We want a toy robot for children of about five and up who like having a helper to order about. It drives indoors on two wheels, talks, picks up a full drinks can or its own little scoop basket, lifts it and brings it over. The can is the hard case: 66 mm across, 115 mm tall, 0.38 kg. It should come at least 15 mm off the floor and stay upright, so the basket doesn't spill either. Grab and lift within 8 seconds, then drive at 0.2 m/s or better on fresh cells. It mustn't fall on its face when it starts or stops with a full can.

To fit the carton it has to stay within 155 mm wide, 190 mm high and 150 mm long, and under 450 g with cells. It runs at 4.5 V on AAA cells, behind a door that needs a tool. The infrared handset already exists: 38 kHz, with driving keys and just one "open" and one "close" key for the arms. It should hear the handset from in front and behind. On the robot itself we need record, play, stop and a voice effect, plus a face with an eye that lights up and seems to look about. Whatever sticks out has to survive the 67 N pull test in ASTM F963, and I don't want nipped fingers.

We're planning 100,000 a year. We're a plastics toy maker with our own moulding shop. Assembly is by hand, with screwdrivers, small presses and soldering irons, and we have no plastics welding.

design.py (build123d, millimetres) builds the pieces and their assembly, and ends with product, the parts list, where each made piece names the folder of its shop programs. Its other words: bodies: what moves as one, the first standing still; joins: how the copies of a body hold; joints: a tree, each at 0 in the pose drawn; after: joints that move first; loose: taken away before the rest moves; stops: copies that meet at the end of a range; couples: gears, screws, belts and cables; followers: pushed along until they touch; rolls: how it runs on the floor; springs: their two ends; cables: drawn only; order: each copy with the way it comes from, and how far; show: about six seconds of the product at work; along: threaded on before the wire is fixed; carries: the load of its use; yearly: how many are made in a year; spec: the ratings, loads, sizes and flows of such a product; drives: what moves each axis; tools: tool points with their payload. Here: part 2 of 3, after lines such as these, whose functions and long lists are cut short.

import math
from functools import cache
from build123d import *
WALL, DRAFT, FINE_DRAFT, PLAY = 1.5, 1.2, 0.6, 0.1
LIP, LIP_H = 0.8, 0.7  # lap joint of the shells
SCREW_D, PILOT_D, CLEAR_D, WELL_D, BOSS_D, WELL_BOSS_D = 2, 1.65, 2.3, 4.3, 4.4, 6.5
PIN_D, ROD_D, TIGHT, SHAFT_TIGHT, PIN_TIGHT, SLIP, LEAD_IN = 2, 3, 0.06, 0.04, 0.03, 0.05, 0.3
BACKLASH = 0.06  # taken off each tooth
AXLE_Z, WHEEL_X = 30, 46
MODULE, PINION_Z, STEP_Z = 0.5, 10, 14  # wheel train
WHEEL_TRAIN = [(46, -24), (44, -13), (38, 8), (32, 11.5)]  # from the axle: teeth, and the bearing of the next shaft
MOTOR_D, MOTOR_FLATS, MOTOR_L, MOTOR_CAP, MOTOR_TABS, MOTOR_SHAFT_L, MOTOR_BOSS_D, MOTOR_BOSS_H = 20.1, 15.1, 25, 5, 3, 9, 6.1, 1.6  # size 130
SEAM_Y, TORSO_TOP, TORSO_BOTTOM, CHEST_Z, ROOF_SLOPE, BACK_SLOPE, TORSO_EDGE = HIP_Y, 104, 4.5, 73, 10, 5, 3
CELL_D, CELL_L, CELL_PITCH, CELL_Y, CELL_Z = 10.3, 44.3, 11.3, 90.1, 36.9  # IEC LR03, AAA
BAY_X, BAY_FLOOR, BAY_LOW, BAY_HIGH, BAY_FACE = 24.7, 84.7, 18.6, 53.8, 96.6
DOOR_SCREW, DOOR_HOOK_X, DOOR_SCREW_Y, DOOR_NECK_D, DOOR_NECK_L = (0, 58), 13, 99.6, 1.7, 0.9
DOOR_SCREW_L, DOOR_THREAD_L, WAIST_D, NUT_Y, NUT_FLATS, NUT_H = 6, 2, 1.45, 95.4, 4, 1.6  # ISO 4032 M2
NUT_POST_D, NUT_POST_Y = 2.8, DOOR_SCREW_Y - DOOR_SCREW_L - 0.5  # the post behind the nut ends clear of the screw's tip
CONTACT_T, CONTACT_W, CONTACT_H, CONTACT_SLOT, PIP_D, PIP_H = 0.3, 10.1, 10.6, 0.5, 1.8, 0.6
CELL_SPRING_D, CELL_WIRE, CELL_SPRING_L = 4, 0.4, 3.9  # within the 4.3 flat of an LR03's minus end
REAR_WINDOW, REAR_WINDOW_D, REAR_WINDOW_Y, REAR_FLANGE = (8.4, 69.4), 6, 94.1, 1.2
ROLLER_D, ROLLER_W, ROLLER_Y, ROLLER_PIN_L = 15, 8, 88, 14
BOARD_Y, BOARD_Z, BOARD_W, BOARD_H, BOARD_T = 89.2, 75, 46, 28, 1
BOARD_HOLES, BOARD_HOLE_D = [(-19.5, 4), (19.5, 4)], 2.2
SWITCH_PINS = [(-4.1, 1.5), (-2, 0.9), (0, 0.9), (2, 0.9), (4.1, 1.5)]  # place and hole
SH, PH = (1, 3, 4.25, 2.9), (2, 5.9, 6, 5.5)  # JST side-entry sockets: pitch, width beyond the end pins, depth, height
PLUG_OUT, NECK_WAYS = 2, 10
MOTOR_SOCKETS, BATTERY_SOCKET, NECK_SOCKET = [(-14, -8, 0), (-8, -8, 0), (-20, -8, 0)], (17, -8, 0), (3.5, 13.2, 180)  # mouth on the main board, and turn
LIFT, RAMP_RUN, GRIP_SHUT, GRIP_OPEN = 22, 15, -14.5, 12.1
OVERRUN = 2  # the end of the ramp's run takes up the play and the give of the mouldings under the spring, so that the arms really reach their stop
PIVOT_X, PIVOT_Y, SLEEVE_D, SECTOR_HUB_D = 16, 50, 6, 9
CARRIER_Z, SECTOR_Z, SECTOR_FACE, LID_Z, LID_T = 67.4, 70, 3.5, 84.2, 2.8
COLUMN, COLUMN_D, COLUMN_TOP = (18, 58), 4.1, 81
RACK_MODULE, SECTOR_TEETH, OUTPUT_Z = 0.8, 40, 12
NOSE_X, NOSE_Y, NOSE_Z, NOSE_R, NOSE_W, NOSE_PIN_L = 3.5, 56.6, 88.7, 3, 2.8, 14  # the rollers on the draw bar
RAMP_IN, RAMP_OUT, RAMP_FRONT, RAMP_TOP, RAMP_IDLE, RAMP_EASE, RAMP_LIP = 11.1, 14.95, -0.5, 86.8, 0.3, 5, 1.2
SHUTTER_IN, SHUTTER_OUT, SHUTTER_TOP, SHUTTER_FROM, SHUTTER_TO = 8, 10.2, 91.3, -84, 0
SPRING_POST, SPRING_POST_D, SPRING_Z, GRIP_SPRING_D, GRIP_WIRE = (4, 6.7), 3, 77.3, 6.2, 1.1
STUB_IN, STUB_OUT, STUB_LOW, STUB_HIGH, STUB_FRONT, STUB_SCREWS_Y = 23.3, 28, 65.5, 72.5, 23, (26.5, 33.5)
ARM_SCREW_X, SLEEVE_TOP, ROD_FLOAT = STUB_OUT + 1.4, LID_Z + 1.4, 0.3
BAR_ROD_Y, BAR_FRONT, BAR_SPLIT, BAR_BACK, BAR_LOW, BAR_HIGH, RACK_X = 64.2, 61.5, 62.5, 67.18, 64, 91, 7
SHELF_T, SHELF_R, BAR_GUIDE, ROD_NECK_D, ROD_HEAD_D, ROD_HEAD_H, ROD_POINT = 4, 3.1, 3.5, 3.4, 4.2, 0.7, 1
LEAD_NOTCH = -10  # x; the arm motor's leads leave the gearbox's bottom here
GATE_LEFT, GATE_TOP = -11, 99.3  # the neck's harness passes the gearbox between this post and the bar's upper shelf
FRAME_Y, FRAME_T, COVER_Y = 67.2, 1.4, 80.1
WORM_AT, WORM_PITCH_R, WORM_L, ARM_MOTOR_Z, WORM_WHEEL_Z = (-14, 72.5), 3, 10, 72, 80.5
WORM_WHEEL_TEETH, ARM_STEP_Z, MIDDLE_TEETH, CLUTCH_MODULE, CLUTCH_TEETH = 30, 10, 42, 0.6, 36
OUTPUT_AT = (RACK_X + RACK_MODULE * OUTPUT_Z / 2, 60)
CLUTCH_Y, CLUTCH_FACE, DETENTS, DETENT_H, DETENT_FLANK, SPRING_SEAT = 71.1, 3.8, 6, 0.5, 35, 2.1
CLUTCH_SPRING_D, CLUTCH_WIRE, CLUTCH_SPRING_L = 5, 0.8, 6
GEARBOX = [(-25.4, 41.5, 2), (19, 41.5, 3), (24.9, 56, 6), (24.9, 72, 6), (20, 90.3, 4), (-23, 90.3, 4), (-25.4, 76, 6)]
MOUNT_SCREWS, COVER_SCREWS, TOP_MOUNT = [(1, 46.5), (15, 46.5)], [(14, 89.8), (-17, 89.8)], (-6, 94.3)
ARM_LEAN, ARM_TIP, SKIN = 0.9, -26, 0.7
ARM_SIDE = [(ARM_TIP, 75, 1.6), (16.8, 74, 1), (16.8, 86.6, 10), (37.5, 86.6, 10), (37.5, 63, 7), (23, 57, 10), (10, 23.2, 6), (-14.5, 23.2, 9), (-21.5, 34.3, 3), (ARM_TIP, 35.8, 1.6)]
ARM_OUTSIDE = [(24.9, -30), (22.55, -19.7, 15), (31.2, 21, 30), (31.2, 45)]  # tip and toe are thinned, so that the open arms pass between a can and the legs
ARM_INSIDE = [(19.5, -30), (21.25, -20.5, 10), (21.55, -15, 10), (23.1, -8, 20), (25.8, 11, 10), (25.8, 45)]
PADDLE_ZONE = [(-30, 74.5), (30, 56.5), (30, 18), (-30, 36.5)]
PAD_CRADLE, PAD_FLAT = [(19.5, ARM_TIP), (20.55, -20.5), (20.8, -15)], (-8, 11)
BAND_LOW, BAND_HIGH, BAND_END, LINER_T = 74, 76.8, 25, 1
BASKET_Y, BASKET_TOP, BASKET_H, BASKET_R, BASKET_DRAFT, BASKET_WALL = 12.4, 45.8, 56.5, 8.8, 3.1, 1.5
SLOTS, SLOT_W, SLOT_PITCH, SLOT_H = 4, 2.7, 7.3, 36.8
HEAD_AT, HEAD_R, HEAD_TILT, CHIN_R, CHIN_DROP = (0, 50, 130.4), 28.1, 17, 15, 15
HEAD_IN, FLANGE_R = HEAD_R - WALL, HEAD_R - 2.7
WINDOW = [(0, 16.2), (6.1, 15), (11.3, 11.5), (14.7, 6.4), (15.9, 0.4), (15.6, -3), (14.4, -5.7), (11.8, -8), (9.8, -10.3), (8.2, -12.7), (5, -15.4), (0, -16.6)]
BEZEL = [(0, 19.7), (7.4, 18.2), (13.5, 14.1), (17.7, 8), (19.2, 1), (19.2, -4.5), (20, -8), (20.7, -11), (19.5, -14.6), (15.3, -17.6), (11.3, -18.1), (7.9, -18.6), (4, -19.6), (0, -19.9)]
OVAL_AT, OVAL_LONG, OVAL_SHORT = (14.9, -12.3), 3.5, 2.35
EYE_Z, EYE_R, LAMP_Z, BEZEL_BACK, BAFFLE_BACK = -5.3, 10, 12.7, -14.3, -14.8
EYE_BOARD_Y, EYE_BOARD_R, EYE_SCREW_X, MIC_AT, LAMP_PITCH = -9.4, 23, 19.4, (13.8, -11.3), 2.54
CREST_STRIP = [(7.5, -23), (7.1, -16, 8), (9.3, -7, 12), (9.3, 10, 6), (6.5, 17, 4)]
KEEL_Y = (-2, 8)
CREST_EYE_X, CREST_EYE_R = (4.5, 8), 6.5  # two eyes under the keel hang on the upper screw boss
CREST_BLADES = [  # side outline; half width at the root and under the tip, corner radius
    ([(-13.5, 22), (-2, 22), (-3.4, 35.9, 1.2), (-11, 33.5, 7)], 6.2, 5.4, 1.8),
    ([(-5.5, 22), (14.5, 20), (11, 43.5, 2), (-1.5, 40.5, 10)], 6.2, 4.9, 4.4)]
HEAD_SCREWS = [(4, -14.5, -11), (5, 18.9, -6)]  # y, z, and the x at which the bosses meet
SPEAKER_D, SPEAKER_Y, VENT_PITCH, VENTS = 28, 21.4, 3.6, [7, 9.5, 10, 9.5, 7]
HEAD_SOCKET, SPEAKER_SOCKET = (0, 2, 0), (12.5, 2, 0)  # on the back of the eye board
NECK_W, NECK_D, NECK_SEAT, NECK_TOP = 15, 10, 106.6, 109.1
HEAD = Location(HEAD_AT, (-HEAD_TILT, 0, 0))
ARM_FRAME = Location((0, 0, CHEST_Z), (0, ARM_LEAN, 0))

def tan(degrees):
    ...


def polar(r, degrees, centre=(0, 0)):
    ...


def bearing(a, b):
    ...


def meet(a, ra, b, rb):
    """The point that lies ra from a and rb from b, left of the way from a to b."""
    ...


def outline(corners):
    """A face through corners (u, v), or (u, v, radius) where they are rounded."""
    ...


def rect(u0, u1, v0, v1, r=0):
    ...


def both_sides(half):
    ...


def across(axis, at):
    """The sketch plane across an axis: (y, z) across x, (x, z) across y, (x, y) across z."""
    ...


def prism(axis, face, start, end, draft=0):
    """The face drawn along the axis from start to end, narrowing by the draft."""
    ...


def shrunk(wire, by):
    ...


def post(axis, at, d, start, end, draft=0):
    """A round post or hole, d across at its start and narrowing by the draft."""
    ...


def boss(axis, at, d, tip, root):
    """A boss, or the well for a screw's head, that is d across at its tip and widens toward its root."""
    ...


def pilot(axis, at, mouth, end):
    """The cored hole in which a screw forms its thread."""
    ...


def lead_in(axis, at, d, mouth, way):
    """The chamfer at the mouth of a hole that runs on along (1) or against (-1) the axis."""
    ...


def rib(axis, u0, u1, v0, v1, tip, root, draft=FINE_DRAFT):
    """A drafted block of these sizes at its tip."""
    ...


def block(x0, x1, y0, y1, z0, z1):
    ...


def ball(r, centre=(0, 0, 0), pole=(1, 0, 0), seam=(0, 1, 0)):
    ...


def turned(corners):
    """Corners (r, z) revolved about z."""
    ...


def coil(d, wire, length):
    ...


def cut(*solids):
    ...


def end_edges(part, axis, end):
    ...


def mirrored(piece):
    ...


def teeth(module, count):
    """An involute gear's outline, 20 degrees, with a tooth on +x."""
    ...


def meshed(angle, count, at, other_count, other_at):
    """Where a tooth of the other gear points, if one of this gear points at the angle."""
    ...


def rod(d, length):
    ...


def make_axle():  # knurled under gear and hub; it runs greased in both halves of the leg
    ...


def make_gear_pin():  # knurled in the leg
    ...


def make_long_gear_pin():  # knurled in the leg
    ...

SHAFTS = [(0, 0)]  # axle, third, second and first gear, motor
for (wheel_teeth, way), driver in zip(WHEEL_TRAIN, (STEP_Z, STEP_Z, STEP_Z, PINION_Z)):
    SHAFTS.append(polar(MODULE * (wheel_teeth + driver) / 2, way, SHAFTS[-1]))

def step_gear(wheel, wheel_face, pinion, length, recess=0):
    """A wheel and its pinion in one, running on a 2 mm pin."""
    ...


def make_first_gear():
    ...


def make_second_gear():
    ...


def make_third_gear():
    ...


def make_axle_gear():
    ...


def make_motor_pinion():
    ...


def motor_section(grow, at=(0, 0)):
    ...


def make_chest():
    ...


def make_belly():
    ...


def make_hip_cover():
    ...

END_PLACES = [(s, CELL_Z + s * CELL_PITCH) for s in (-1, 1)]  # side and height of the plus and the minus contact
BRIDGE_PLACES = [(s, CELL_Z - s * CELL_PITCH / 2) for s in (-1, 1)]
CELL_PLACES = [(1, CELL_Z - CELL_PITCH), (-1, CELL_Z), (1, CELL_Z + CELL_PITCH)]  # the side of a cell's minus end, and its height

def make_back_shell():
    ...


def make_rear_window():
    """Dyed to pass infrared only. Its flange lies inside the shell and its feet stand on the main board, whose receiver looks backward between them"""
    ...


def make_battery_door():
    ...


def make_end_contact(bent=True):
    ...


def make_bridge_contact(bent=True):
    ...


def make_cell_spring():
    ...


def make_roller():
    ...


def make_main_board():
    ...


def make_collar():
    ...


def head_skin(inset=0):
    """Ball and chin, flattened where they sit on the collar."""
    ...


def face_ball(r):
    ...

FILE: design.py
def face_prism(half, grow, draft=DRAFT):
    """A line of the face, grown outward and drawn along the line of sight; it has its size where it meets the front of the head."""
    points = [Vector(*p) for p in both_sides(half)]
    normals = [(points[k - 1] - points[(k + 1) % len(points)]).normalized().cross(Vector(0, 0, 1)) for k in range(len(points))]
    return Solid.make_loft([across("y", y) * Wire([Edge.make_spline([p + n * (grow + (y + 21) * tan(draft)) for p, n in zip(points, normals)], periodic=True)]) for y in (-8, -32)], ruled=True)


def oval_prism(side, grow):
    x, z = OVAL_AT
    shape = Pos(side * x, z) * Rot(0, 0, side * (90 + bearing((0, 0), OVAL_AT))) * Face(Wire.make_ellipse(OVAL_LONG + grow, OVAL_SHORT + grow))
    return prism("y", shape, -8, -32)


def crest_prism(grow):
    half = [(c[0] + grow, c[1] + grow * (c[1] > 15), *c[2:]) for c in CREST_STRIP]
    return prism("z", outline(both_sides(half)), 14, 32)


def vent_slots():
    return [prism("y", outline([(-1, z - 0.95), (x, z - 0.8, 0.75), (x, z + 0.8, 0.75), (-1, z + 0.95)]), 20, 32) for z, x in ((VENT_PITCH * (k - 2), x) for k, x in enumerate(VENTS))]


def neck_notch():
    return HEAD.inverse() * prism("x", rect(SEAM_Y - NECK_D / 2 - 0.25, SEAM_Y + NECK_D / 2 + 0.25, TORSO_TOP - 8, NECK_SEAT + 1), -1, NECK_W / 2 + PLAY, DRAFT)


def head_notches():
    return [face_prism(BEZEL, PLAY), crest_prism(PLAY), neck_notch(), *vent_slots()]


@cache
def head_half():
    """What both head shells share: wall, neck seat, and ribs that hold eye board and speaker."""
    front, rim = EYE_BOARD_Y - BOARD_T - PLAY, SPEAKER_D / 2
    free = turned([(0, -30), (30, -30), (30, front - 1.3), (21.8, front - 1.3), (21.8, front), (EYE_BOARD_R + PLAY, front), (EYE_BOARD_R + PLAY, EYE_BOARD_Y + PLAY), (21.8, EYE_BOARD_Y + PLAY),
                   (21.8, 4), (rim - 1.6, SPEAKER_Y - 2.6), (rim - 1.6, SPEAKER_Y - 1.2), (rim + PLAY, SPEAKER_Y - 1.2), (rim + PLAY, SPEAKER_Y + 0.05), (rim - 1.8, SPEAKER_Y + 0.05), (rim - 1.8, 30), (0, 30)]).rotate(Axis.Z, 180).rotate(Axis.X, -90)
    ribs = [rib("x", -30, 30, z - 0.5, z + 0.5, 0, HEAD_R) - free for z in (-10.5, 10.5)]
    seat = HEAD.inverse() * rib("x", SEAM_Y - 6.5, SEAM_Y + 6.5, TORSO_TOP - 8, NECK_SEAT - 0.1, NECK_W / 2 - 1, 16)
    with BuildPart() as half:
        add(head_skin())
        cut(head_skin(WALL) - ribs - seat)
        split(bisect_by=Plane.YZ, keep=Keep.TOP)
    return half.part


def head_lap(inset, depth):
    return prism("x", Face(Wire.make_circle(HEAD_R - inset)), 0, depth) & block(-5, 5, -30, 30, 9, 30)


def head_wells(grow=0):
    return [boss("x", (y, z), WELL_D + 2 * grow, x + 1.4 - grow, HEAD_R) for y, z, x in HEAD_SCREWS]


def make_right_head_shell():
    with BuildPart() as shell:
        add(head_half())
        cut(head_lap(LIP, LIP_H + PLAY))
        cut(*head_notches())
        add([boss("x", (y, z), WELL_BOSS_D, x, HEAD_R) & ball(HEAD_R - 0.7) for y, z, x in HEAD_SCREWS])
        cut(*head_wells(), *[post("x", (y, z), CLEAR_D, x - 1, x + 2) for y, z, x in HEAD_SCREWS])
    return shell.part


def make_left_head_shell():
    with BuildPart() as shell:
        add(head_half())
        add(head_lap(LIP + PLAY, -LIP_H) - head_lap(WALL, -LIP_H))
        cut(*head_notches())
        add([boss("x", (y, z), BOSS_D, -x, HEAD_R) & ball(HEAD_R - 0.7) for y, z, x in HEAD_SCREWS])
        cut(*[pilot("x", (y, z), -x, -x + 7.5) for y, z, x in HEAD_SCREWS])
        mirror(about=Plane.YZ, mode=Mode.REPLACE)
    return shell.part


def make_bezel():
    screws = [(s * EYE_SCREW_X, 0) for s in (-1, 1)]
    with BuildPart() as bezel:
        add(face_prism(BEZEL, 0) & face_ball(HEAD_R))
        add(post("y", (0, 0), 43.4, -8, -30) & face_ball(HEAD_IN - PLAY))  # flange behind the shells
        cut(face_ball(FLANGE_R))
        cut(face_prism(WINDOW, 1.3, 0) & face_ball(HEAD_IN), *[oval_prism(s, 0.9) & face_ball(HEAD_IN) for s in (-1, 1)])
        cut(face_prism(WINDOW, PLAY), *[oval_prism(s, PLAY) for s in (-1, 1)])
        cut(block(-30, 30, BEZEL_BACK, 0, -30, 30))
        add([boss("y", at, 2 * SCREW_D, EYE_BOARD_Y - BOARD_T, -22) & face_ball(FLANGE_R + 0.6) for at in screws])
        cut(*[pilot("y", at, EYE_BOARD_Y - BOARD_T, EYE_BOARD_Y - 6.8) for at in screws])
    return bezel.part


def make_lens():  # its honeycomb is printed
    with BuildPart() as lens:
        add(face_prism(WINDOW, 0) & face_ball(HEAD_R))
        add(face_prism(WINDOW, 1.15, 0) & face_ball(HEAD_IN - 0.05))
        cut(face_ball(FLANGE_R))
        cut(face_prism(WINDOW, -1) & face_ball(HEAD_IN))
    return lens.part


def make_oval():
    """The right one; turned about the line of sight it is the left one. It is dyed to pass infrared, so that its whole face is the receiver's window; its hole lets sound in."""
    with BuildPart() as oval:
        add(oval_prism(1, 0) & face_ball(HEAD_R))
        add(oval_prism(1, 0.8) & face_ball(HEAD_IN - 0.05))
        cut(face_ball(FLANGE_R))
        cut(post("y", OVAL_AT, 1, -8, -30))
    return oval.part


def make_baffle():
    """Backs the lens and parts the eye into four light cells"""
    board = EYE_BOARD_Y - BOARD_T
    with BuildPart() as baffle:
        add(post("y", (0, 0), 39.4, -8, -30) & face_ball(FLANGE_R - 0.05))
        tubes = [boss("y", (0, EYE_Z), 2 * EYE_R + 1.4, board, -30), boss("y", (0, LAMP_Z), 6.6, board - 5, -30)]
        cut(face_ball(FLANGE_R - 1.2) + block(-30, 30, BAFFLE_BACK, 0, -30, 30) - tubes)
        walls = [Pos(0, 0, EYE_Z) * rib("y", -12, 12, -0.5, 0.5, board, -30).rotate(Axis.Y, a) & face_ball(FLANGE_R - 1.3) for a in (45, 135)]
        cut(eye_disc(2 * EYE_R + PLAY))
        cut(post("y", (0, EYE_Z), 2 * EYE_R - 0.6, board, -30, FINE_DRAFT) - walls, post("y", (0, LAMP_Z), 4.6, -8, -30, FINE_DRAFT))
        cut(*[post("y", (s * EYE_SCREW_X, 0), 4.8, -8, -30) for s in (-1, 1)], *[prism("y", rect(16, 26, -1.9, 1.9, 1.8), -12, -30).rotate(Axis.Y, -bearing((0, 0), (s * MIC_AT[0], MIC_AT[1]))) for s in (-1, 1)])
    return baffle.part


def eye_disc(d):
    """A disc with a lug that clocks it."""
    return post("y", (0, EYE_Z), d, -8, -30) + prism("y", rect(-d / 12, d / 12, EYE_Z - d / 2 - 1.6, EYE_Z, 0.5), -8, -30) - face_ball(FLANGE_R - 1.2)


def make_eye():
    with BuildPart() as eye:
        add(eye_disc(2 * EYE_R) & face_ball(FLANGE_R - 0.05))
        add(post("y", (0, EYE_Z), 2 * EYE_R - 0.6, -8, -30) & (face_ball(HEAD_IN - 0.05) - face_ball(FLANGE_R - 0.6)))  # the lens holds it in the baffle
    return eye.part


def make_eye_board():
    with BuildPart() as board:
        with BuildSketch():
            Circle(EYE_BOARD_R)
            with Locations((-EYE_SCREW_X, 0), (EYE_SCREW_X, 0)):
                Circle(BOARD_HOLE_D / 2, mode=Mode.SUBTRACT)
            with Locations((-LAMP_PITCH / 2, LAMP_Z), (LAMP_PITCH / 2, LAMP_Z)):
                Circle(0.45, mode=Mode.SUBTRACT)
        extrude(amount=BOARD_T)
    return board.part


def crest_blade(side, root, tip, corner, inset=0):
    top = max(c[1] for c in side) - 0.5
    profile = Face(shrunk(outline([(*c[:2], c[2] + inset * 0.9) if len(c) > 2 else c for c in side]).outer_wire(), inset)) if inset else outline(side)
    with BuildPart() as blade:
        add(prism("x", profile, -8, 8))
        add(prism("y", outline(both_sides([(root - inset, 18), (tip - inset, top - inset, max(corner - inset, 0.5))])), -20, 20), mode=Mode.INTERSECT)
    return blade.part


def crest_hollows(inset):
    return [prism("z", rect(-4.2 - inset, 4.2 + inset, y0 - inset, y1 + inset, 1.5), 18, top + inset, 5) for y0, y1, top in ((-10.3, -5, 32), (-1, 11.5, 37))]


def crest_eye(side):
    y, z, _ = HEAD_SCREWS[1]
    tab = rib("z", *sorted(side * x for x in CREST_EYE_X), y - CREST_EYE_R, y + CREST_EYE_R, z - CREST_EYE_R, HEAD_R)
    return tab.fillet(CREST_EYE_R - 0.5, tab.edges().filter_by(Axis.X).sort_by(Axis.Z)[:2])


def crest_bore(start, end):
    """Stepped where the two shells' bosses meet."""
    y, z, x = HEAD_SCREWS[1]
    return boss("x", (y, z), WELL_BOSS_D + 2 * PLAY, x - PLAY, end) + post("x", (y, z), BOSS_D + 3 * PLAY, start, x)


def make_crest():
    with BuildPart() as crest:
        add(crest_prism(0) & ball(HEAD_R))
        cut(face_prism(BEZEL, PLAY))
        add([crest_blade(*blade) for blade in CREST_BLADES])
        cut(ball(HEAD_IN))
        room = ball(HEAD_IN - PLAY) + (crest_prism(0) & ball(HEAD_IN + 0.5))
        add((block(-10.8, 10.8, *KEEL_Y, 18, 30) & room) - post("x", (0, 0), 46.4, -20, 20))  # the keel, caught between the shells and the upper screw boss
        add([crest_eye(side) & room for side in (-1, 1)])
        cut(*crest_hollows(0), crest_bore(-10, 10))
    return crest.part


# ================================================================ arms and basket
def arm_slab(inside, outside, shift=0):
    """What lies between two lines of the arm's plan, or inboard of one; it leans out a little toward the top."""
    inside = inside or [(10, -30), (10, 45)]
    return ARM_FRAME * prism("z", outline([*inside, *[(c[0] + shift, *c[1:]) for c in outside[::-1]]]), -60, 20)


@cache
def arm_body():
    with BuildPart() as body:
        add(prism("x", outline(ARM_SIDE), 18, 33, DRAFT))
        add(arm_slab(ARM_INSIDE, ARM_OUTSIDE), mode=Mode.INTERSECT)
        outer = [f for f in body.faces() if f.normal_at().X > 0.9]
        fillet([e for f in outer for e in f.edges() if sum(e in g.edges() for g in outer) == 1], 1.1)
    return body.part


def paddle_zone():
    return prism("x", outline(PADDLE_ZONE), 34, 17, DRAFT)


def paddle_room():
    """Where the paddle takes the place of the hand: its outer skin, its nose and three plugs through it."""
    hand = arm_slab(None, ARM_OUTSIDE, -SKIN) & block(0, 40, ARM_TIP + 2.5, 45, 0, 100)
    return paddle_zone() - (hand - [post("x", at, 4, 10, 40) for at in ((-14, 60), (-14, 41), (4, 47))])


def basket_side(z):
    return BASKET_TOP / 2 - (LIFT + BASKET_H - z) * tan(BASKET_DRAFT)


def paddle_pad():
    """The gripping face: it lies along the basket's side, and toward the tip it is hollowed, so that the open arms cradle a can and don't squeeze it out."""
    sections = []
    for z in (20, 76):
        lean = (z - CHEST_Z) * tan(ARM_LEAN)
        inside = [*[(x + lean, y) for x, y in PAD_CRADLE], *[(basket_side(z), y) for y in PAD_FLAT]]
        sections.append((across("z", z) * outline([*inside, (28, PAD_FLAT[1]), (28, ARM_TIP)])).outer_wire())
    return Solid.make_loft(sections, ruled=True) & paddle_zone() & prism("x", outline(ARM_SIDE), 18, 33, DRAFT)


def shoulder_pockets(*shapes):
    return [prism("x", shape, 24, 31, DRAFT) & arm_slab(None, ARM_OUTSIDE, -2.4) for shape in shapes]


def liner_pockets():
    return shoulder_pockets(outline([(19.5, 78.6, 0.8), (35, 78.6, 0.8), (31.5, 84.2, 4), (22.5, 84.2, 4)]), rect(13.5, 21, 64.5, 71.5, 2))


def band_slot():
    return block(20, 35, 16.4, BAND_END, BAND_LOW + PLAY, BAND_HIGH)


@cache
def make_right_arm():
    with BuildPart() as arm:
        add(arm_body())
        cut(paddle_room())
        cut(band_slot(), block(20, STUB_OUT, STUB_FRONT - PLAY, 40, STUB_LOW - PLAY, STUB_HIGH + PLAY))
        cut(*liner_pockets(), *shoulder_pockets(rect(19, 27, 60, 62.2, 1)))
        for y in STUB_SCREWS_Y:
            cut(post("x", (y, (STUB_LOW + STUB_HIGH) / 2), CLEAR_D, 20, 35), post("x", (y, (STUB_LOW + STUB_HIGH) / 2), WELL_D, ARM_SCREW_X, 35))
    return arm.part


def make_left_arm():
    return mirrored(make_right_arm())


@cache
def make_right_paddle():
    with BuildPart() as paddle:
        add(arm_body() & paddle_room())
        add(paddle_pad() & arm_slab(None, ARM_INSIDE))
    return paddle.part


def make_left_paddle():
    return mirrored(make_right_paddle())


@cache
def make_right_liner():
    face = ARM_INSIDE[-1][0]
    shape = outline([(12.5, 63, 2), (22.3, 63, 1), (22.3, 73.2), (36.6, 73.2, 1), (36.6, 85.8, 9.2), (17.2, 85.8, 9), (17.2, 73.4), (12.5, 73.4, 1)])
    with BuildPart() as liner:
        add(prism("x", shape, 20, 30) & (ARM_FRAME * block(face - LINER_T, face, 0, 45, -20, 20)))
        add(band_slot() & arm_body() & block(20, 35, 17, 30, 70, 80))  # the band, keyed into the shoulder
        add([pocket & arm_body() for pocket in liner_pockets()])
    return liner.part


def make_left_liner():
    return mirrored(make_right_liner())


def basket_body(inset=0):
    half = BASKET_TOP / 2 - inset
    with BuildPart() as body:
        add(prism("z", rect(-half, half, -half, half, BASKET_R - inset), BASKET_H, inset, BASKET_DRAFT))
        fillet(end_edges(body, Axis.Z, 0), 0.6 if inset else 0.9)
    return body.part


def make_basket():
    notch = basket_side(LIFT) - BASKET_WALL - 0.3
    with BuildPart() as basket:
        add(basket_body())
        cut(basket_body(BASKET_WALL))
        wide = SLOT_W / 2 + SLOT_H * tan(0.55)  # the slots open downward as draft
        slot = prism("y", outline(both_sides([(wide, -1), (SLOT_W / 2, SLOT_H, SLOT_W / 2 - 0.02)])), notch, BASKET_TOP) + post("z", (0, notch), 2 * wide - 0.2, -1, BASKET_WALL + 1)
        with GridLocations(SLOT_PITCH, 0, SLOTS, 1):  # front and back; they run on into the floor
            cut(slot, slot.rotate(Axis.Z, 180))
        with GridLocations(SLOT_PITCH, SLOT_PITCH, SLOTS, SLOTS):
            Cylinder(1.25, 3 * BASKET_WALL, mode=Mode.SUBTRACT)
    return basket.part


# ================================================================ carrier and sectors
PIVOTS = [(s * PIVOT_X, PIVOT_Y) for s in (-1, 1)]
COLUMNS = [(s * COLUMN[0], COLUMN[1]) for s in (-1, 1)]


def carrier_outline(front):
    return outline(both_sides([(7, PIVOT_Y + 2.7, 1), (COLUMN[0] - 3.8, COLUMN[1] + 3.4, 2), (COLUMN[0] + 3.4, COLUMN[1] + 3.4, 3), (PIVOT_X + 4.6, front, 4.5)]))


def rod_guides(start, end):
    """A hole on the right rod, and on the left one a short slot that takes up any error in their distance. Their play lies in front of the rods, where the ramp leaves it."""
    d, (left, right) = ROD_D + PLAY, [(x, y - PLAY / 2) for x, y in PIVOTS]
    return [prism("z", Pos(*left) * rect(-(d + ROD_FLOAT) / 2, (d + ROD_FLOAT) / 2, -d / 2, d / 2, d / 2 - 0.05), start, end), post("z", right, d, start, end)]


def make_carrier():
    with BuildPart() as carrier:
        with BuildSketch(Plane.XY.offset(CARRIER_Z)):
            add(carrier_outline(PIVOT_Y - 4.6))
        extrude(amount=SECTOR_Z - PLAY - CARRIER_Z)
        add([boss("z", at, SLEEVE_D, SLEEVE_TOP, SECTOR_Z - PLAY) for at in PIVOTS] + [boss("z", at, COLUMN_D, COLUMN_TOP, SECTOR_Z - PLAY) for at in COLUMNS])
        cut(*rod_guides(CARRIER_Z, SECTOR_Z), *[boss("z", at, ROD_D + 0.5, SECTOR_Z, SLEEVE_TOP) for at in PIVOTS], *[lead_in("z", at, ROD_D - 0.1, SECTOR_Z, -1) for at in PIVOTS])
        cut(*[pilot("z", at, COLUMN_TOP, COLUMN_TOP - 11) for at in COLUMNS])
    return carrier.part


def ramp_room():
    """The ramps swing under the lid's raised middle."""
    return rib("z", -8.3, 8.3, PIVOT_Y - 4.4, PIVOT_Y + 8, RAMP_TOP + 0.3, LID_Z - 1)


def make_carrier_lid():
    with BuildPart() as lid:
        with BuildSketch(Plane.XY.offset(LID_Z)):
            add(carrier_outline(PIVOT_Y - 7.7))  # reaches over the spring's posts
        extrude(amount=LID_T)
        add([boss("z", at, 6.3, COLUMN_TOP, LID_Z) for at in COLUMNS] + [rib("z", -10.5, 10.5, PIVOT_Y - 5.8, PIVOT_Y + 2.6, RAMP_TOP + 1.6, LID_Z + LID_T)])
        add(rib("z", -6, 6, PIVOT_Y - 7.6, PIVOT_Y - 5.2, SPRING_Z + GRIP_SPRING_D / 2 + 0.3, LID_Z))  # keeps the spring down at the roots of its posts
        cut(ramp_room())
        cut(*rod_guides(LID_Z, LID_Z + LID_T), *[post("z", at, SLEEVE_D + 0.25, LID_Z, SLEEVE_TOP + PLAY) for at in PIVOTS])  # holds the sleeves apart against the spring
        cut(*[lead_in("z", at, ROD_D, LID_Z + LID_T, -1) for at in PIVOTS])
        cut(*[post("z", at, CLEAR_D, COLUMN_TOP, LID_Z) for at in COLUMNS], *[boss("z", at, WELL_D - 0.2, COLUMN_TOP + 1.4, LID_Z + LID_T) for at in COLUMNS])
    return lid.part


def stub_pilots(start, end):
    return [post("x", (y - PIVOT_Y, (STUB_LOW + STUB_HIGH) / 2), PILOT_D, start - PIVOT_X, end - PIVOT_X) for y in STUB_SCREWS_Y]


def ramp_line(run):
    """The line, about the right sector's pivot, on which its roller bears when the draw bar has sunk so far past the carrier; and the way backward from it.
    The ramp eases from 52 to 11 degrees as the spring pulls harder, so that the bar's force stays even. It is nowhere flat, so the rollers press the carrier down until the arms have shut."""
    swing, rate, lever = math.radians(GRIP_OPEN - GRIP_SHUT) / math.log(1 + RAMP_EASE), RAMP_EASE / (RAMP_RUN - OVERRUN - RAMP_IDLE), PIVOT_X - NOSE_X
    eased = 1 + rate * (run - RAMP_IDLE)
    grip, (forward, down) = GRIP_SHUT + math.degrees(swing * math.log(eased)), polar(NOSE_R, math.degrees(math.atan(lever * swing * rate / eased)))
    return Rot(0, 0, -grip) * Pos(-lever, NOSE_Y - PIVOT_Y - forward, NOSE_Z - run - down)


def ramp():
    """A wall round the pivot whose back is twisted, so that the roller bears over its whole width. The lip at its foot stops the roller if something holds the carrier up."""
    lines = [ramp_line(run) for run in (-1, -0.3, 0.6, 2, 4, 6.5, 9.5, 12.5, RAMP_RUN, RAMP_RUN + 1.1)]
    lip = [lines[-1] * Pos(0, reach, -drop) for reach, drop in ((0, 0), (RAMP_LIP, RAMP_LIP), (RAMP_LIP + 0.05, 3))]
    behind = [Solid.make_loft([(place * rect(-4, 10, 0, 14)).outer_wire() for place in places], ruled=ruled) for places, ruled in ((lines, False), (lip, True))]
    draft = (RAMP_TOP - SECTOR_Z) * tan(FINE_DRAFT)
    wall = turned([(RAMP_IN, SECTOR_Z), (RAMP_OUT, SECTOR_Z), (RAMP_OUT - draft, RAMP_TOP), (RAMP_IN + draft, RAMP_TOP)])
    return (wall & prism("z", rect(-RAMP_OUT - 1, -8, RAMP_FRONT, 10), SECTOR_Z, RAMP_TOP, FINE_DRAFT)) - behind


def fan(r, start, end):
    return Face(Wire([Edge.make_line((0, 0), polar(r, start)), Edge.make_three_point_arc(polar(r, start), polar(r, (start + end) / 2), polar(r, end)), Edge.make_line(polar(r, end), (0, 0))]))


def shutter():
    """It rises inside the chest, and keeps fingers out of the arm's slot while the arm is down."""
    wall = turned([(SHUTTER_IN, SECTOR_Z), (SHUTTER_OUT, SECTOR_Z), (SHUTTER_IN + 1.05, SHUTTER_TOP), (SHUTTER_IN + 0.22, SHUTTER_TOP)])
    span = outline([(0, 0), polar(20, SHUTTER_FROM), polar(20, (SHUTTER_FROM + SHUTTER_TO) / 2), polar(20, SHUTTER_TO)])
    return wall.rotate(Axis.Z, 90) & prism("z", span, SECTOR_Z, SHUTTER_TOP, FINE_DRAFT)


def sector(phase):
    """The right arm's root, about its pivot: five teeth, the ramp, the spring's post, the stub for the arm, and a lug that meets the carrier's column when the arms are open."""
    pitch, spring = 360 / SECTOR_TEETH, (-SPRING_POST[0], -SPRING_POST[1])
    column = COLUMN_D / 2 + (COLUMN_TOP - SECTOR_Z) * tan(FINE_DRAFT)
    lug = bearing(PIVOTS[1], COLUMN) - math.degrees(math.asin(column / math.dist(PIVOTS[1], COLUMN))) - GRIP_OPEN
    top, inner, outer, tip = SECTOR_Z + SECTOR_FACE, STUB_IN - PIVOT_X, STUB_OUT - PIVOT_X, STUB_FRONT - PIVOT_Y
    toothed = outline([(0, 0), polar(20, 180 - (phase + 2.5) * pitch), polar(20, 180 - (phase - 2.5) * pitch)])
    heel = basket_side(STUB_HIGH) + 0.02 - PIVOT_X  # steadies the basket's rear corner
    stub = outline([(heel, tip, 0.3), (outer, tip, 0.6), (outer, -8, 3), (3, 0.5), (0, -2.5), (inner, -10.2, 1.5), (inner, tip + 6.5), (heel, tip + 5.5)])
    with BuildPart() as root:
        with BuildSketch(Plane.XY.offset(SECTOR_Z)):
            add((Rot(0, 0, 180 - phase * pitch) * teeth(RACK_MODULE, SECTOR_TEETH)) & toothed)
            add(outline([(0, 3), polar(RAMP_IN + 0.5, 153), polar(14.4, 160), polar(14.4, 200), (spring[0] - 1.5, spring[1] - 1.3), (spring[0] + 1.5, spring[1] - 1.3), (0, -3)]))
        extrude(amount=SECTOR_FACE)
        add([prism("z", fan(SHUTTER_IN + 0.6, SHUTTER_FROM + 1, lug), SECTOR_Z, STUB_HIGH), shutter(), ramp()])
        add(post("z", (0, 0), SECTOR_HUB_D, SECTOR_Z, LID_Z - PLAY, FINE_DRAFT))
        add([prism("z", stub, SECTOR_Z, STUB_HIGH), prism("z", stub, SECTOR_Z, STUB_LOW, FINE_DRAFT) - post("z", (0, 0), 11, 60, 80)])
        add(prism("z", outline([(0, -2.4), (2.4, 0), (7.3, -4.9), (4.9, -7.3)]), SECTOR_Z, top + 2))
        add([post("z", spring, SPRING_POST_D, SECTOR_Z, LID_Z - 0.3, FINE_DRAFT), prism("z", outline([(spring[0] - 0.3, spring[1] + 1), (spring[0] + 1.1, spring[1] - 0.2), (0.7, -0.6), (-0.7, 0.6)]), top, SPRING_Z - 0.8)])
        cut(boss("z", (0, 0), SLEEVE_D + PLAY, SLEEVE_TOP, SECTOR_Z - PLAY), *stub_pilots(STUB_IN - 2, STUB_OUT + 1))
    return root.part


def make_right_sector():
    return sector(-0.25)


def make_left_sector():
    return mirrored(sector(0.25))


def make_nose_roller():  # greased
    with BuildPart() as roller:
        Cylinder(NOSE_R, NOSE_W)
        chamfer(roller.edges().filter_by(GeomType.CIRCLE), 0.15)
        Hole((PIN_D + SLIP) / 2)
    return roller.part


GRIP_SPRING_L = 2 * (PIVOT_X - SPRING_POST[0]) + SPRING_POST_D  # inside the hooks

def make_grip_spring():  # it pulls the arms shut; the hooks that go round the sectors' posts are drawn as part of the coil
    return coil(GRIP_SPRING_D, GRIP_WIRE, GRIP_SPRING_L)


# ================================================================ arm drive: worm, two spur stages, slip clutch and rack, 454:1
STROKE = LIFT + RAMP_RUN  # from shelf to shelf
OPEN_AT = STROKE - OVERRUN  # where the arms would meet their stop if nothing gave
BOTTOM_STOP, BAR_STOP = CARRIER_Z - LIFT, BAR_LOW - STROKE
RACK_LOW, RACK_HIGH = OUTPUT_AT[1] - 4, OUTPUT_AT[1] + STROKE + 2.5
GUIDE_ROD_L, BAR_ROD_L = LID_Z + LID_T + 0.3 - BOTTOM_STOP + 2 * SHELF_T, BAR_HIGH - BAR_STOP + 2 * SHELF_T  # under the head


def nose_pin_hole(start):
    return post("x", (NOSE_Y, NOSE_Z), PIN_D - TIGHT, start, -NOSE_PIN_L / 2)


def bar_holes(start, end):
    return post("z", (0, BAR_ROD_Y), ROD_D + PLAY, start, end)


def make_draw_bar():
    """Rising, it lets the spring shut the arms and then lifts the carrier on its toe. Sinking, it sets the carrier down and then its rollers run down the sectors' ramps and open the arms.
    Its back slides on the gearbox's plate, which takes the rollers' thrust; plate and rods are greased."""
    pitch, half, inner, outer = math.pi * RACK_MODULE, NOSE_PIN_L / 2, NOSE_X - NOSE_W / 2 - PLAY / 2, NOSE_X + NOSE_W / 2 + PLAY / 2
    cheek = outline([(BAR_FRONT, NOSE_Z - 2.3), (BAR_FRONT, NOSE_Z + 2.3), (NOSE_Y - 2.2, NOSE_Z + 2.2, 2.15), (NOSE_Y - 2.2, NOSE_Z - 2.2, 2.15)])
    rack = [(3.6, RACK_LOW), (RACK_X - 1.25 * RACK_MODULE, RACK_LOW)]
    for k in range(-1, int((RACK_HIGH - OUTPUT_AT[1]) / pitch) + 1):
        flank = [(RACK_X + h, (pitch / 2 - BACKLASH) / 2 - h * tan(20)) for h in (-1.25 * RACK_MODULE, 0.95 * RACK_MODULE)]
        rack += [(x, OUTPUT_AT[1] + k * pitch - w) for x, w in flank] + [(x, OUTPUT_AT[1] + k * pitch + w) for x, w in flank[::-1]]
    rack += [(RACK_X - 1.25 * RACK_MODULE, RACK_HIGH), (3.6, RACK_HIGH)]
    with BuildPart() as bar:
        add(prism("y", outline(rack), BAR_SPLIT, BAR_BACK))
        add([block(-3.6, 6, BAR_FRONT, BAR_SPLIT, BAR_LOW, BAR_HIGH), block(-3.6, -1.9, BAR_SPLIT, BAR_BACK, BAR_LOW, BAR_HIGH)])
        add([block(-3.6, 3.6, BAR_SPLIT, BAR_BACK, z, z + BAR_GUIDE) for z in (BAR_LOW, BAR_HIGH - BAR_GUIDE)])
        add(block(-half, half, BAR_FRONT, BAR_SPLIT, NOSE_Z - 2.3, BAR_HIGH))
        add([prism("x", cheek, -half, half) & prism("y", rect(*span, NOSE_Z - 3, NOSE_Z + 3), BAR_FRONT, NOSE_Y - 3, FINE_DRAFT) for span in ((-half, -outer), (-inner, inner), (outer, half))])
        add(rib("y", -3.1, 3.1, BAR_LOW + 0.13, CARRIER_Z - 0.05, PIVOT_Y + 1, BAR_SPLIT))
        cut(bar_holes(BAR_LOW, BAR_HIGH), nose_pin_hole(half), lead_in("x", (NOSE_Y, NOSE_Z), PIN_D - 0.1, half, -1))
    return bar.part


def rod_profile(length):
    """Point, shank, a knurled neck and a head: the shank passes freely through the upper shelf, and only the neck is pressed in."""
    r, neck, head, step = ROD_D / 2, ROD_NECK_D / 2, ROD_HEAD_D / 2, length - SHELF_T + 0.3
    return [(0, 0), (r - ROD_POINT / 2, 0), (r, ROD_POINT), (r, step), (neck, step + 0.5), (neck, length), (head, length), (head, length + ROD_HEAD_H - 0.2), (head - 0.2, length + ROD_HEAD_H), (0, length + ROD_HEAD_H)]


def headed_rod(length):
    with BuildPart() as piece:
        add(turned(rod_profile(length)))
    return piece.part


def make_guide_rod():
    return headed_rod(GUIDE_ROD_L)


def make_bar_rod():
    return headed_rod(BAR_ROD_L)


WORM_WHEEL_AT = (WORM_AT[0] + WORM_PITCH_R + MODULE * WORM_WHEEL_TEETH / 2, WORM_WHEEL_Z)
MIDDLE_AT = meet(WORM_WHEEL_AT, MODULE * (ARM_STEP_Z + MIDDLE_TEETH) / 2, OUTPUT_AT, CLUTCH_MODULE * (ARM_STEP_Z + CLUTCH_TEETH) / 2)
ARM_GEAR_Y, ARM_GEAR_STACK, PLATE_BACK = 70.9, 7.3, FRAME_Y + FRAME_T
ARM_PIN_Y, ARM_PIN_L, ARM_PIN_ROOM = FRAME_Y + 0.9, 12, 0.6  # ISO 2338, which may be 0.5 long


def make_worm():
    """Right-handed, one start, 4.8 degrees of lead: it locks itself and holds the load. z from the middle of a groove on +x."""
    lead, gap = math.pi * MODULE, math.pi * MODULE / 4
    with BuildPart() as worm:
        Cylinder(WORM_PITCH_R + MODULE, WORM_L, rotation=(0, 0, 45))
        flank = [(WORM_PITCH_R + h, gap + h * tan(20)) for h in (-1.25 * MODULE, 1.3 * MODULE)]
        groove = Solid.sweep(Plane.XZ * outline([*flank, *[(r, -z) for r, z in flank[::-1]]]), Wire([Edge.make_helix(lead, lead, WORM_PITCH_R)]), is_frenet=True)
        for k in range(-4, 4):
            cut(Pos(0, 0, k * lead) * groove)
        Hole((PIN_D - SHAFT_TIGHT) / 2)
    return worm.part


def make_worm_wheel():
    return step_gear((MODULE, WORM_WHEEL_TEETH), 3.2, (MODULE, ARM_STEP_Z), ARM_GEAR_STACK)


def make_middle_gear():
    return step_gear((MODULE, MIDDLE_TEETH), 2.6, (CLUTCH_MODULE, ARM_STEP_Z), ARM_GEAR_STACK)


def detents(z, grow=0):
    """The clutch's radial teeth."""
    flank = DETENT_H / tan(DETENT_FLANK)
    tooth = prism("x", outline([(-0.7 - flank - grow, z), (0.7 + flank + grow, z), (0.7 + grow, z + DETENT_H + grow), (-0.7 - grow, z + DETENT_H + grow)]), 4.6 - 4 * grow, 7.2 + 4 * grow)
    return [tooth.rotate(Axis.Z, 360 * k / DETENTS) for k in range(DETENTS)]


OUTPUT_Y, JOURNAL_D = BAR_SPLIT + 0.3, 11.4


def make_output_pinion():
    """Rack pinion, journal and the clutch's toothed disc; z runs backward from the pinion's front."""
    face, disc = FRAME_Y - OUTPUT_Y, CLUTCH_Y - OUTPUT_Y
    with BuildPart() as pinion:
        with BuildSketch():
            add(teeth(RACK_MODULE, OUTPUT_Z))
        extrude(amount=face)
        add(turned([(0, face), (JOURNAL_D / 2, face), (JOURNAL_D / 2, PLATE_BACK + PLAY - OUTPUT_Y), (7.7, PLATE_BACK + PLAY - OUTPUT_Y), (7.7, disc), (3.9, disc), (3.7, face + 1.5), (0, face + 1.5)]))
        add(detents(disc))
        Hole((ROD_D - TIGHT) / 2)
    return pinion.part


def make_clutch_gear():
    with BuildPart() as gear:
        with BuildSketch():
            add(teeth(CLUTCH_MODULE, CLUTCH_TEETH))
        extrude(amount=CLUTCH_FACE)
        add(post("z", (0, 0), 6.4, 0, -2.2, 2))
        cut(*detents(0, 0.02), post("z", (0, 0), CLUTCH_SPRING_D + 0.4, CLUTCH_FACE, CLUTCH_FACE - SPRING_SEAT))
        Hole((ROD_D + PLAY) / 2)
    return gear.part


CLUTCH_HEAD_Y = CLUTCH_Y + CLUTCH_FACE - SPRING_SEAT + CLUTCH_SPRING_L
CLUTCH_SHAFT_L, CLUTCH_HEAD_D, CLUTCH_HEAD_H = CLUTCH_HEAD_Y - OUTPUT_Y, 5.4, 1.5


def make_clutch_shaft():  # knurled in the pinion; its head seats the spring and runs in the cover
    with BuildPart() as shaft:
        add(turned([(0, 0), (ROD_D / 2 - 0.3, 0), (ROD_D / 2, 0.3), (ROD_D / 2, CLUTCH_SHAFT_L), (CLUTCH_HEAD_D / 2, CLUTCH_SHAFT_L), (CLUTCH_HEAD_D / 2, CLUTCH_SHAFT_L + CLUTCH_HEAD_H, 0.3), (0, CLUTCH_SHAFT_L + CLUTCH_HEAD_H)]))
    return shaft.part


def make_clutch_spring():
    return coil(CLUTCH_SPRING_D, CLUTCH_WIRE, CLUTCH_SPRING_L)


LOWER_SEATS = [*[(at, BOTTOM_STOP - SHELF_T) for at in PIVOTS], ((0, BAR_ROD_Y), BAR_STOP - SHELF_T)]  # place, and the shelf's underside
UPPER_SEATS = [(at, z + length - SHELF_T) for (at, z), length in zip(LOWER_SEATS, (GUIDE_ROD_L, GUIDE_ROD_L, BAR_ROD_L))]


def upper_rod_holes():
    return [post("z", at, ROD_NECK_D - SHAFT_TIGHT, z, z + SHELF_T) + lead_in("z", at, ROD_NECK_D - 0.2, z + SHELF_T, -1) for at, z in UPPER_SEATS]


def lower_rod_holes(beyond):
    return [post("z", at, ROD_D + SLIP, z + SHELF_T, z - beyond) for at, z in LOWER_SEATS]


def gearbox_outline(inset=0):
    return Face(shrunk(outline(GEARBOX).outer_wire(), inset)) if inset else outline(GEARBOX)


def arm_motor_room():
    return prism("z", motor_section(0.05, WORM_AT), ARM_MOTOR_Z + PLAY, ARM_MOTOR_Z - MOTOR_L - PLAY)


def make_gearbox():
    """Gear case behind, and in front the shelves that carry the three rods and end the strokes."""
    foot, side, front = RACK_LOW - STROKE - 1.9, RACK_X + 2.6, BAR_SPLIT + 0.4
    plate = outline([(-5.3, foot, 1), (side, foot), (side, 41, 2), (20.6, 41, 1), (25, 56, 6), (25, 72, 6), (20.4, 92.3, 3), (11, 92.3, 1), (side, GATE_TOP, 1), (-SHELF_R - 0.2, GATE_TOP), (-SHELF_R - 0.2, 97),
                     (GATE_LEFT, 97), (GATE_LEFT, GATE_TOP), (GATE_LEFT - 1.6, GATE_TOP), (GATE_LEFT - 2.6, 92.3, 1), (-22.9, 92.3, 4), (-25.5, 76, 6), (-25.5, 41, 2), (-5.3, 41, 2)])
    with BuildPart() as case:
        add(prism("y", plate, FRAME_Y, PLATE_BACK))
        add(prism("y", gearbox_outline(), PLATE_BACK, COVER_Y, FINE_DRAFT) - prism("y", gearbox_outline(1.1), COVER_Y, PLATE_BACK, FINE_DRAFT))
        add([boss("y", at, BOSS_D, COVER_Y, PLATE_BACK) for at in (*MOUNT_SCREWS, *COVER_SCREWS, TOP_MOUNT)] + [boss("y", at, 4.2, ARM_GEAR_Y - PLAY, PLATE_BACK) for at in (WORM_WHEEL_AT, MIDDLE_AT)])
        add([rib("y", WORM_AT[0] + MOTOR_D / 2 + 0.15, WORM_AT[0] + MOTOR_D / 2 + 1.25, 42, 66, COVER_Y, PLATE_BACK), rib("y", -24.6, WORM_AT[0] + 5, ARM_MOTOR_Z + 0.15, ARM_MOTOR_Z + 1.25, WORM_AT[1], PLATE_BACK)])
        add([rib("y", x - SHELF_R, x + SHELF_R, z + 0.06, z + SHELF_T - 0.06, y - SHELF_R - 0.1, FRAME_Y) for (x, y), z in (*LOWER_SEATS, *UPPER_SEATS)])
        add([rib("y", -5.2, -4.1, foot + 1, BAR_HIGH, front, FRAME_Y), rib("y", side - 1.2, side - PLAY, foot + PLAY, OUTPUT_AT[1] - 7, front, FRAME_Y),
             rib("y", 2.6, side - PLAY, foot + PLAY, foot + 1.2, front, FRAME_Y)])  # they stiffen the plate behind the bar, and keep the leads off the rack
        add(rib("y", -SHELF_R, 0.9 - SHELF_R, BAR_HIGH + 1, GATE_TOP - PLAY, BAR_ROD_Y - SHELF_R - 0.1, FRAME_Y))  # keeps the neck's harness off the rack
        cut(arm_motor_room(), post("z", WORM_AT, MOTOR_BOSS_D + PLAY, ARM_MOTOR_Z, ARM_MOTOR_Z + 2), rib("y", LEAD_NOTCH - 2, LEAD_NOTCH + 2, 39, 44, COVER_Y - 3.5, COVER_Y))
        cut(post("y", OUTPUT_AT, JOURNAL_D + 0.15, FRAME_Y, PLATE_BACK), *[post("y", at, PIN_D + SLIP, ARM_PIN_Y, COVER_Y) + lead_in("y", at, PIN_D, ARM_GEAR_Y - PLAY, -1) for at in (WORM_WHEEL_AT, MIDDLE_AT)])
        cut(*[pilot("y", at, COVER_Y, PLATE_BACK + 0.5) for at in (*MOUNT_SCREWS, *COVER_SCREWS, TOP_MOUNT)])
        cut(*upper_rod_holes(), *lower_rod_holes(0))
    return case.part


def make_gearbox_cover():
    inner = ARM_GEAR_Y + ARM_GEAR_STACK + PLAY
    with BuildPart() as cover:
        add([prism("y", gearbox_outline(0.15), COVER_Y, COVER_Y + FRAME_T), *[post("y", at, BOSS_D, COVER_Y, COVER_Y + FRAME_T) for at in COVER_SCREWS]])
        add([boss("y", at, 4.2, inner, COVER_Y) for at in (WORM_WHEEL_AT, MIDDLE_AT)] + [boss("y", OUTPUT_AT, CLUTCH_HEAD_D + 2.2, inner + 0.3, COVER_Y)])
        add(block(WORM_AT[0] - 6, WORM_AT[0] + 3, COVER_Y - 2.5, COVER_Y, ARM_MOTOR_Z + PLAY, ARM_MOTOR_Z + 1.3))  # takes the worm's thrust from the motor's face
        add(boss("y", DOOR_SCREW, NUT_POST_D, NUT_POST_Y, COVER_Y + FRAME_T))  # keeps the battery door's nut in its pocket
        cut(post("y", OUTPUT_AT, CLUTCH_HEAD_D + 0.15, inner, CLUTCH_HEAD_Y + CLUTCH_HEAD_H + PLAY), *[post("y", at, PIN_D + SLIP, inner, ARM_PIN_Y + ARM_PIN_L + ARM_PIN_ROOM) + lead_in("y", at, PIN_D, inner, 1) for at in (WORM_WHEEL_AT, MIDDLE_AT)])
        cut(*[post("y", at, CLEAR_D, COVER_Y, COVER_Y + FRAME_T) for at in (*MOUNT_SCREWS, *COVER_SCREWS)])
    return cover.part


# ================================================================ bought parts
def make_motor():  # its inside, and the shaft's knurl, are not drawn
    with BuildPart() as motor:
        add(prism("z", motor_section(0), 0, MOTOR_CAP - MOTOR_L))
        fillet(end_edges(motor, Axis.Z, -1), 0.9)
        add([prism("z", motor_section(-0.5), MOTOR_CAP - MOTOR_L, -MOTOR_L), post("z", (0, 0), MOTOR_BOSS_D, 0, MOTOR_BOSS_H), post("z", (0, 0), MOTOR_BOSS_D, -MOTOR_L, -MOTOR_L - MOTOR_TABS / 2)])
        Cylinder(PIN_D / 2 + 0.02, 2 * MOTOR_BOSS_H + 2, mode=Mode.SUBTRACT)
        with Locations((-MOTOR_D / 3, 0, -MOTOR_L), (MOTOR_D / 3, 0, -MOTOR_L)):
            Box(0.4, 2, MOTOR_TABS, align=(Align.CENTER, Align.CENTER, Align.MAX))
    return motor.part


def make_motor_shaft():
    with BuildPart() as shaft:
        add(post("z", (0, 0), PIN_D, -MOTOR_BOSS_H - 0.9, MOTOR_SHAFT_L))
        chamfer(end_edges(shaft, Axis.Z, -1), 0.2)
    return shaft.part


def make_screw(length):
    with BuildPart() as screw:
        add(turned([(0, -length), (0.2, -length), (SCREW_D / 2, 1.6 - length), (SCREW_D / 2, 0), (1.9, 0), (1.9, 1.65, 0.7), (0, 1.65)]))
        cut(block(-1.1, 1.1, -0.25, 0.25, 0.7, 2), block(-0.25, 0.25, -1.1, 1.1, 0.7, 2))
    return screw.part


def make_door_screw():
    """Captive: only its end is threaded."""
    r, waist, thread = SCREW_D / 2, WAIST_D / 2, DOOR_THREAD_L - DOOR_SCREW_L
    with BuildPart() as screw:
        add(turned([(0, -DOOR_SCREW_L), (r - 0.25, -DOOR_SCREW_L), (r, 0.25 - DOOR_SCREW_L), (r, thread), (waist, thread), (waist, 0), (2, 0), (2, 1.6, 0.7), (0, 1.6)]))
        cut(block(-1.1, 1.1, -0.25, 0.25, 0.7, 2), block(-0.25, 0.25, -1.1, 1.1, 0.7, 2))
    return screw.part


def make_door_nut():
    with BuildPart() as nut:
        with BuildSketch():
            RegularPolygon(NUT_FLATS / 2, 6, major_radius=False)
        extrude(amount=NUT_H)
        add(turned([(0, 0), (NUT_FLATS / 2, 0), (2.5, 0.3), (2.5, NUT_H - 0.3), (NUT_FLATS / 2, NUT_H), (0, NUT_H)]), mode=Mode.INTERSECT)
        Hole(SCREW_D / 2)
    return nut.part


def make_cell():
    with BuildPart() as cell:
        add(turned([(0, 0), (CELL_D / 2, 0, 0.45), (CELL_D / 2, CELL_L - 1.2, 0.45), (1.85, CELL_L - 1.2), (1.85, CELL_L), (0, CELL_L)]))
    return cell.part


def make_speaker():
    r = SPEAKER_D / 2
    with BuildPart() as speaker:
        add(turned([(0, -5), (6.75, -5, 0.5), (6.75, -3.1), (11.4, -3.1), (11.7, -1.1), (r, -1.1), (r, 0), (r - 2, 0), (r - 2, -0.4), (r - 4.5, -0.4), (4.9, -1.7), (2.5, -0.8), (0, -0.6)]))
        add(block(-2.6, 2.6, -10.6, -7.1, -3.8, -3.1))  # terminals
    return speaker.part


def make_microphone():
    with BuildPart() as capsule:
        add(post("z", (0, 0), 4, 0, 1.7))
        fillet(end_edges(capsule, Axis.Z, -1), 0.25)
    return capsule.part


def make_lamp():
    with BuildPart() as lamp:
        add(turned([(0, 0), (1.9, 0), (1.9, 1), (1.5, 1), (1.5, 5.15, 1.45), (0, 5.15)]))
        add([block(x - 0.25, x + 0.25, -0.25, 0.25, -6.5, 0) for x in (-LAMP_PITCH / 2, LAMP_PITCH / 2)])
    return lamp.part


def make_socket(series, ways):
    """Its mouth is at the origin and faces -y."""
    pitch, ends, depth, height = series
    half = ((ways - 1) * pitch + ends) / 2
    with BuildPart() as socket:
        add(block(-half, half, 0, depth, 0, height))
        cut(block(0.6 - half, half - 0.6, 0, depth - 1, 0.5, height - 0.5))
        with GridLocations(pitch, 0, ways, 1):
            add(block(-0.15, 0.15, depth, depth + 0.7, 0, 0.3))
    return socket.part


def make_plug(series, ways):
    pitch, ends, depth, height = series
    half = ((ways - 1) * pitch + ends) / 2
    with BuildPart() as plug:
        add([block(0.62 - half, half - 0.62, 0, depth - 1.02, 0.52, height - 0.52), block(0.3 - half, half - 0.3, -PLUG_OUT, 0, 0.2, height - 0.1)])
    return plug.part


def make_switch():
    with BuildPart() as body:
        add([block(-4.1, 4.1, -2, 2, 0, 4.5), block(-4.3, 4.3, -2.2, 2.2, 0.8, 4.5)])
        cut(block(-2.1, 2.1, -0.85, 0.85, 3.5, 5))
        add([block(u - 0.15, u + 0.15, -0.55, 0.55, -3, 1) if d > 1 else block(u - 0.3, u + 0.3, -0.2, 0.2, -3.2, 1) for u, d in SWITCH_PINS])
    return body.part


def make_switch_lever():
    with BuildPart() as lever:
        add(block(-2, 0, -0.75, 0.75, 3.55, 8.5))
    return lever.part


# ================================================================ assembly
def facing(origin, z_dir, x_dir=None):
    return Location(Plane(origin, x_dir=x_dir, z_dir=z_dir))


def in_leg(side, x, at, angle=0, way=1):
    """On a shaft of the left (-1) or right (1) leg, z outward (or inward), x at the angle."""
    return facing((side * x, at[0], AXLE_Z + at[1]), (side * way, 0, 0), (0, *polar(1, angle)))


def in_torso(at, y, angle=0, way=1):
    u, v = polar(1, angle)
    return facing((at[0], y, at[1]), (0, way, 0), (u, 0, v))


SIDES = (-1, 1)
LEG_ANGLES = [0]
for k, ((wheel_teeth, _), driver) in enumerate(zip(WHEEL_TRAIN, (STEP_Z, STEP_Z, STEP_Z, PINION_Z))):
    LEG_ANGLES.append(meshed(LEG_ANGLES[-1], wheel_teeth, SHAFTS[k], driver, SHAFTS[k + 1]))
OUTPUT_ANGLE = 180 / OUTPUT_Z
MIDDLE_ANGLE = meshed(OUTPUT_ANGLE, CLUTCH_TEETH, OUTPUT_AT, ARM_STEP_Z, MIDDLE_AT)
WORM_WHEEL_ANGLE = meshed(MIDDLE_ANGLE, MIDDLE_TEETH, MIDDLE_AT, ARM_STEP_Z, WORM_WHEEL_AT)
WORM_Z = ARM_MOTOR_Z + 2.4 + WORM_L / 2
WORM_ANGLE = WORM_WHEEL_TEETH * (WORM_WHEEL_ANGLE - 180) + 360 * (WORM_Z - WORM_WHEEL_Z) / (math.pi * MODULE)
MAIN_BOARD, EYE_BOARD = in_torso((0, BOARD_Z), BOARD_Y, way=-1), HEAD * in_torso((0, 0), EYE_BOARD_Y, way=-1)
SMALL_PLUGS, FLAT_PLUGS, BATTERY_PLUG = (
    [*[MAIN_BOARD * Location((u, v, BOARD_T), turn) for u, v, turn in MOTOR_SOCKETS], EYE_BOARD * Location((*SPEAKER_SOCKET[:2], 0), (0, 180, 0))],
    [MAIN_BOARD * Location((*NECK_SOCKET[:2], BOARD_T), NECK_SOCKET[2]), EYE_BOARD * Location((*HEAD_SOCKET[:2], 0), (0, 180, 0))],
    MAIN_BOARD * Location((*BATTERY_SOCKET[:2], BOARD_T)))

if __name__ == "__main__":
    motor, motor_shaft, cell, oval = make_motor(), make_motor_shaft(), make_cell(), make_oval()
    first_gear, second_gear, third_gear, axle_gear, pinion = make_first_gear(), make_second_gear(), make_third_gear(), make_axle_gear(), make_motor_pinion()
    axle, guide_rod, end_contact, bridge_contact = make_axle(), make_guide_rod(), make_end_contact(), make_bridge_contact()
    short_pin, long_pin, arm_pin = make_gear_pin(), make_long_gear_pin(), rod(PIN_D, ARM_PIN_L)
    cell_spring, nose_roller = make_cell_spring(), make_nose_roller()
    short_screw, screw, long_screw = (make_screw(length) for length in (5, 6, 8))
    small_socket, small_plug, flat_socket, flat_plug = (make(SH, ways) for ways in (2, NECK_WAYS) for make in (make_socket, make_plug))
    legs, arm_motor = Location((0, 0, AXLE_Z)), Location((*WORM_AT, ARM_MOTOR_Z))
    assembly = Compound(children=[
        Location() * make_back_shell(),  # Back shell-1
        Location() * make_chest(),  # Chest-1
        Location() * make_belly(),  # Belly-1
        Location() * make_hip_cover(),  # Hip cover-1
        Location() * make_collar(),  # Collar-1
        Location() * make_battery_door(),  # Battery door-1
        *[facing((s * BAY_X, BAY_FLOOR, z), (-s, 0, 0), (0, 0, s)) * end_contact for s, z in END_PLACES],  # End contact
        *[facing((s * BAY_X, BAY_FLOOR, z), (-s, 0, 0), (0, 0, s)) * bridge_contact for s, z in BRIDGE_PLACES],  # Bridge contact
        *[facing((s * (BAY_X - CONTACT_T), CELL_Y, z), (-s, 0, 0)) * cell_spring for s, z in CELL_PLACES],  # Cell spring
        *[facing((s * (BAY_X - CONTACT_T - CELL_SPRING_L), CELL_Y, z), (-s, 0, 0)) * cell for s, z in CELL_PLACES],  # Cell
        in_torso(REAR_WINDOW, REAR_WINDOW_Y) * make_rear_window(),  # Rear window-1
        facing((0, ROLLER_Y, ROLLER_D / 2), (1, 0, 0)) * make_roller(),  # Roller-1
        facing((-ROLLER_PIN_L / 2, ROLLER_Y, ROLLER_D / 2), (1, 0, 0)) * rod(PIN_D, ROLLER_PIN_L),  # Roller pin-1
        MAIN_BOARD * make_main_board(),  # Main board-1
        *[place * small_socket for place in SMALL_PLUGS],  # Small socket
        *[place * small_plug for place in SMALL_PLUGS],  # Small plug
        *[place * flat_socket for place in FLAT_PLUGS],  # Flat socket
        *[place * flat_plug for place in FLAT_PLUGS],  # Flat plug
        BATTERY_PLUG * make_socket(PH, 2),  # Battery socket-1
        BATTERY_PLUG * make_plug(PH, 2),  # Battery plug-1
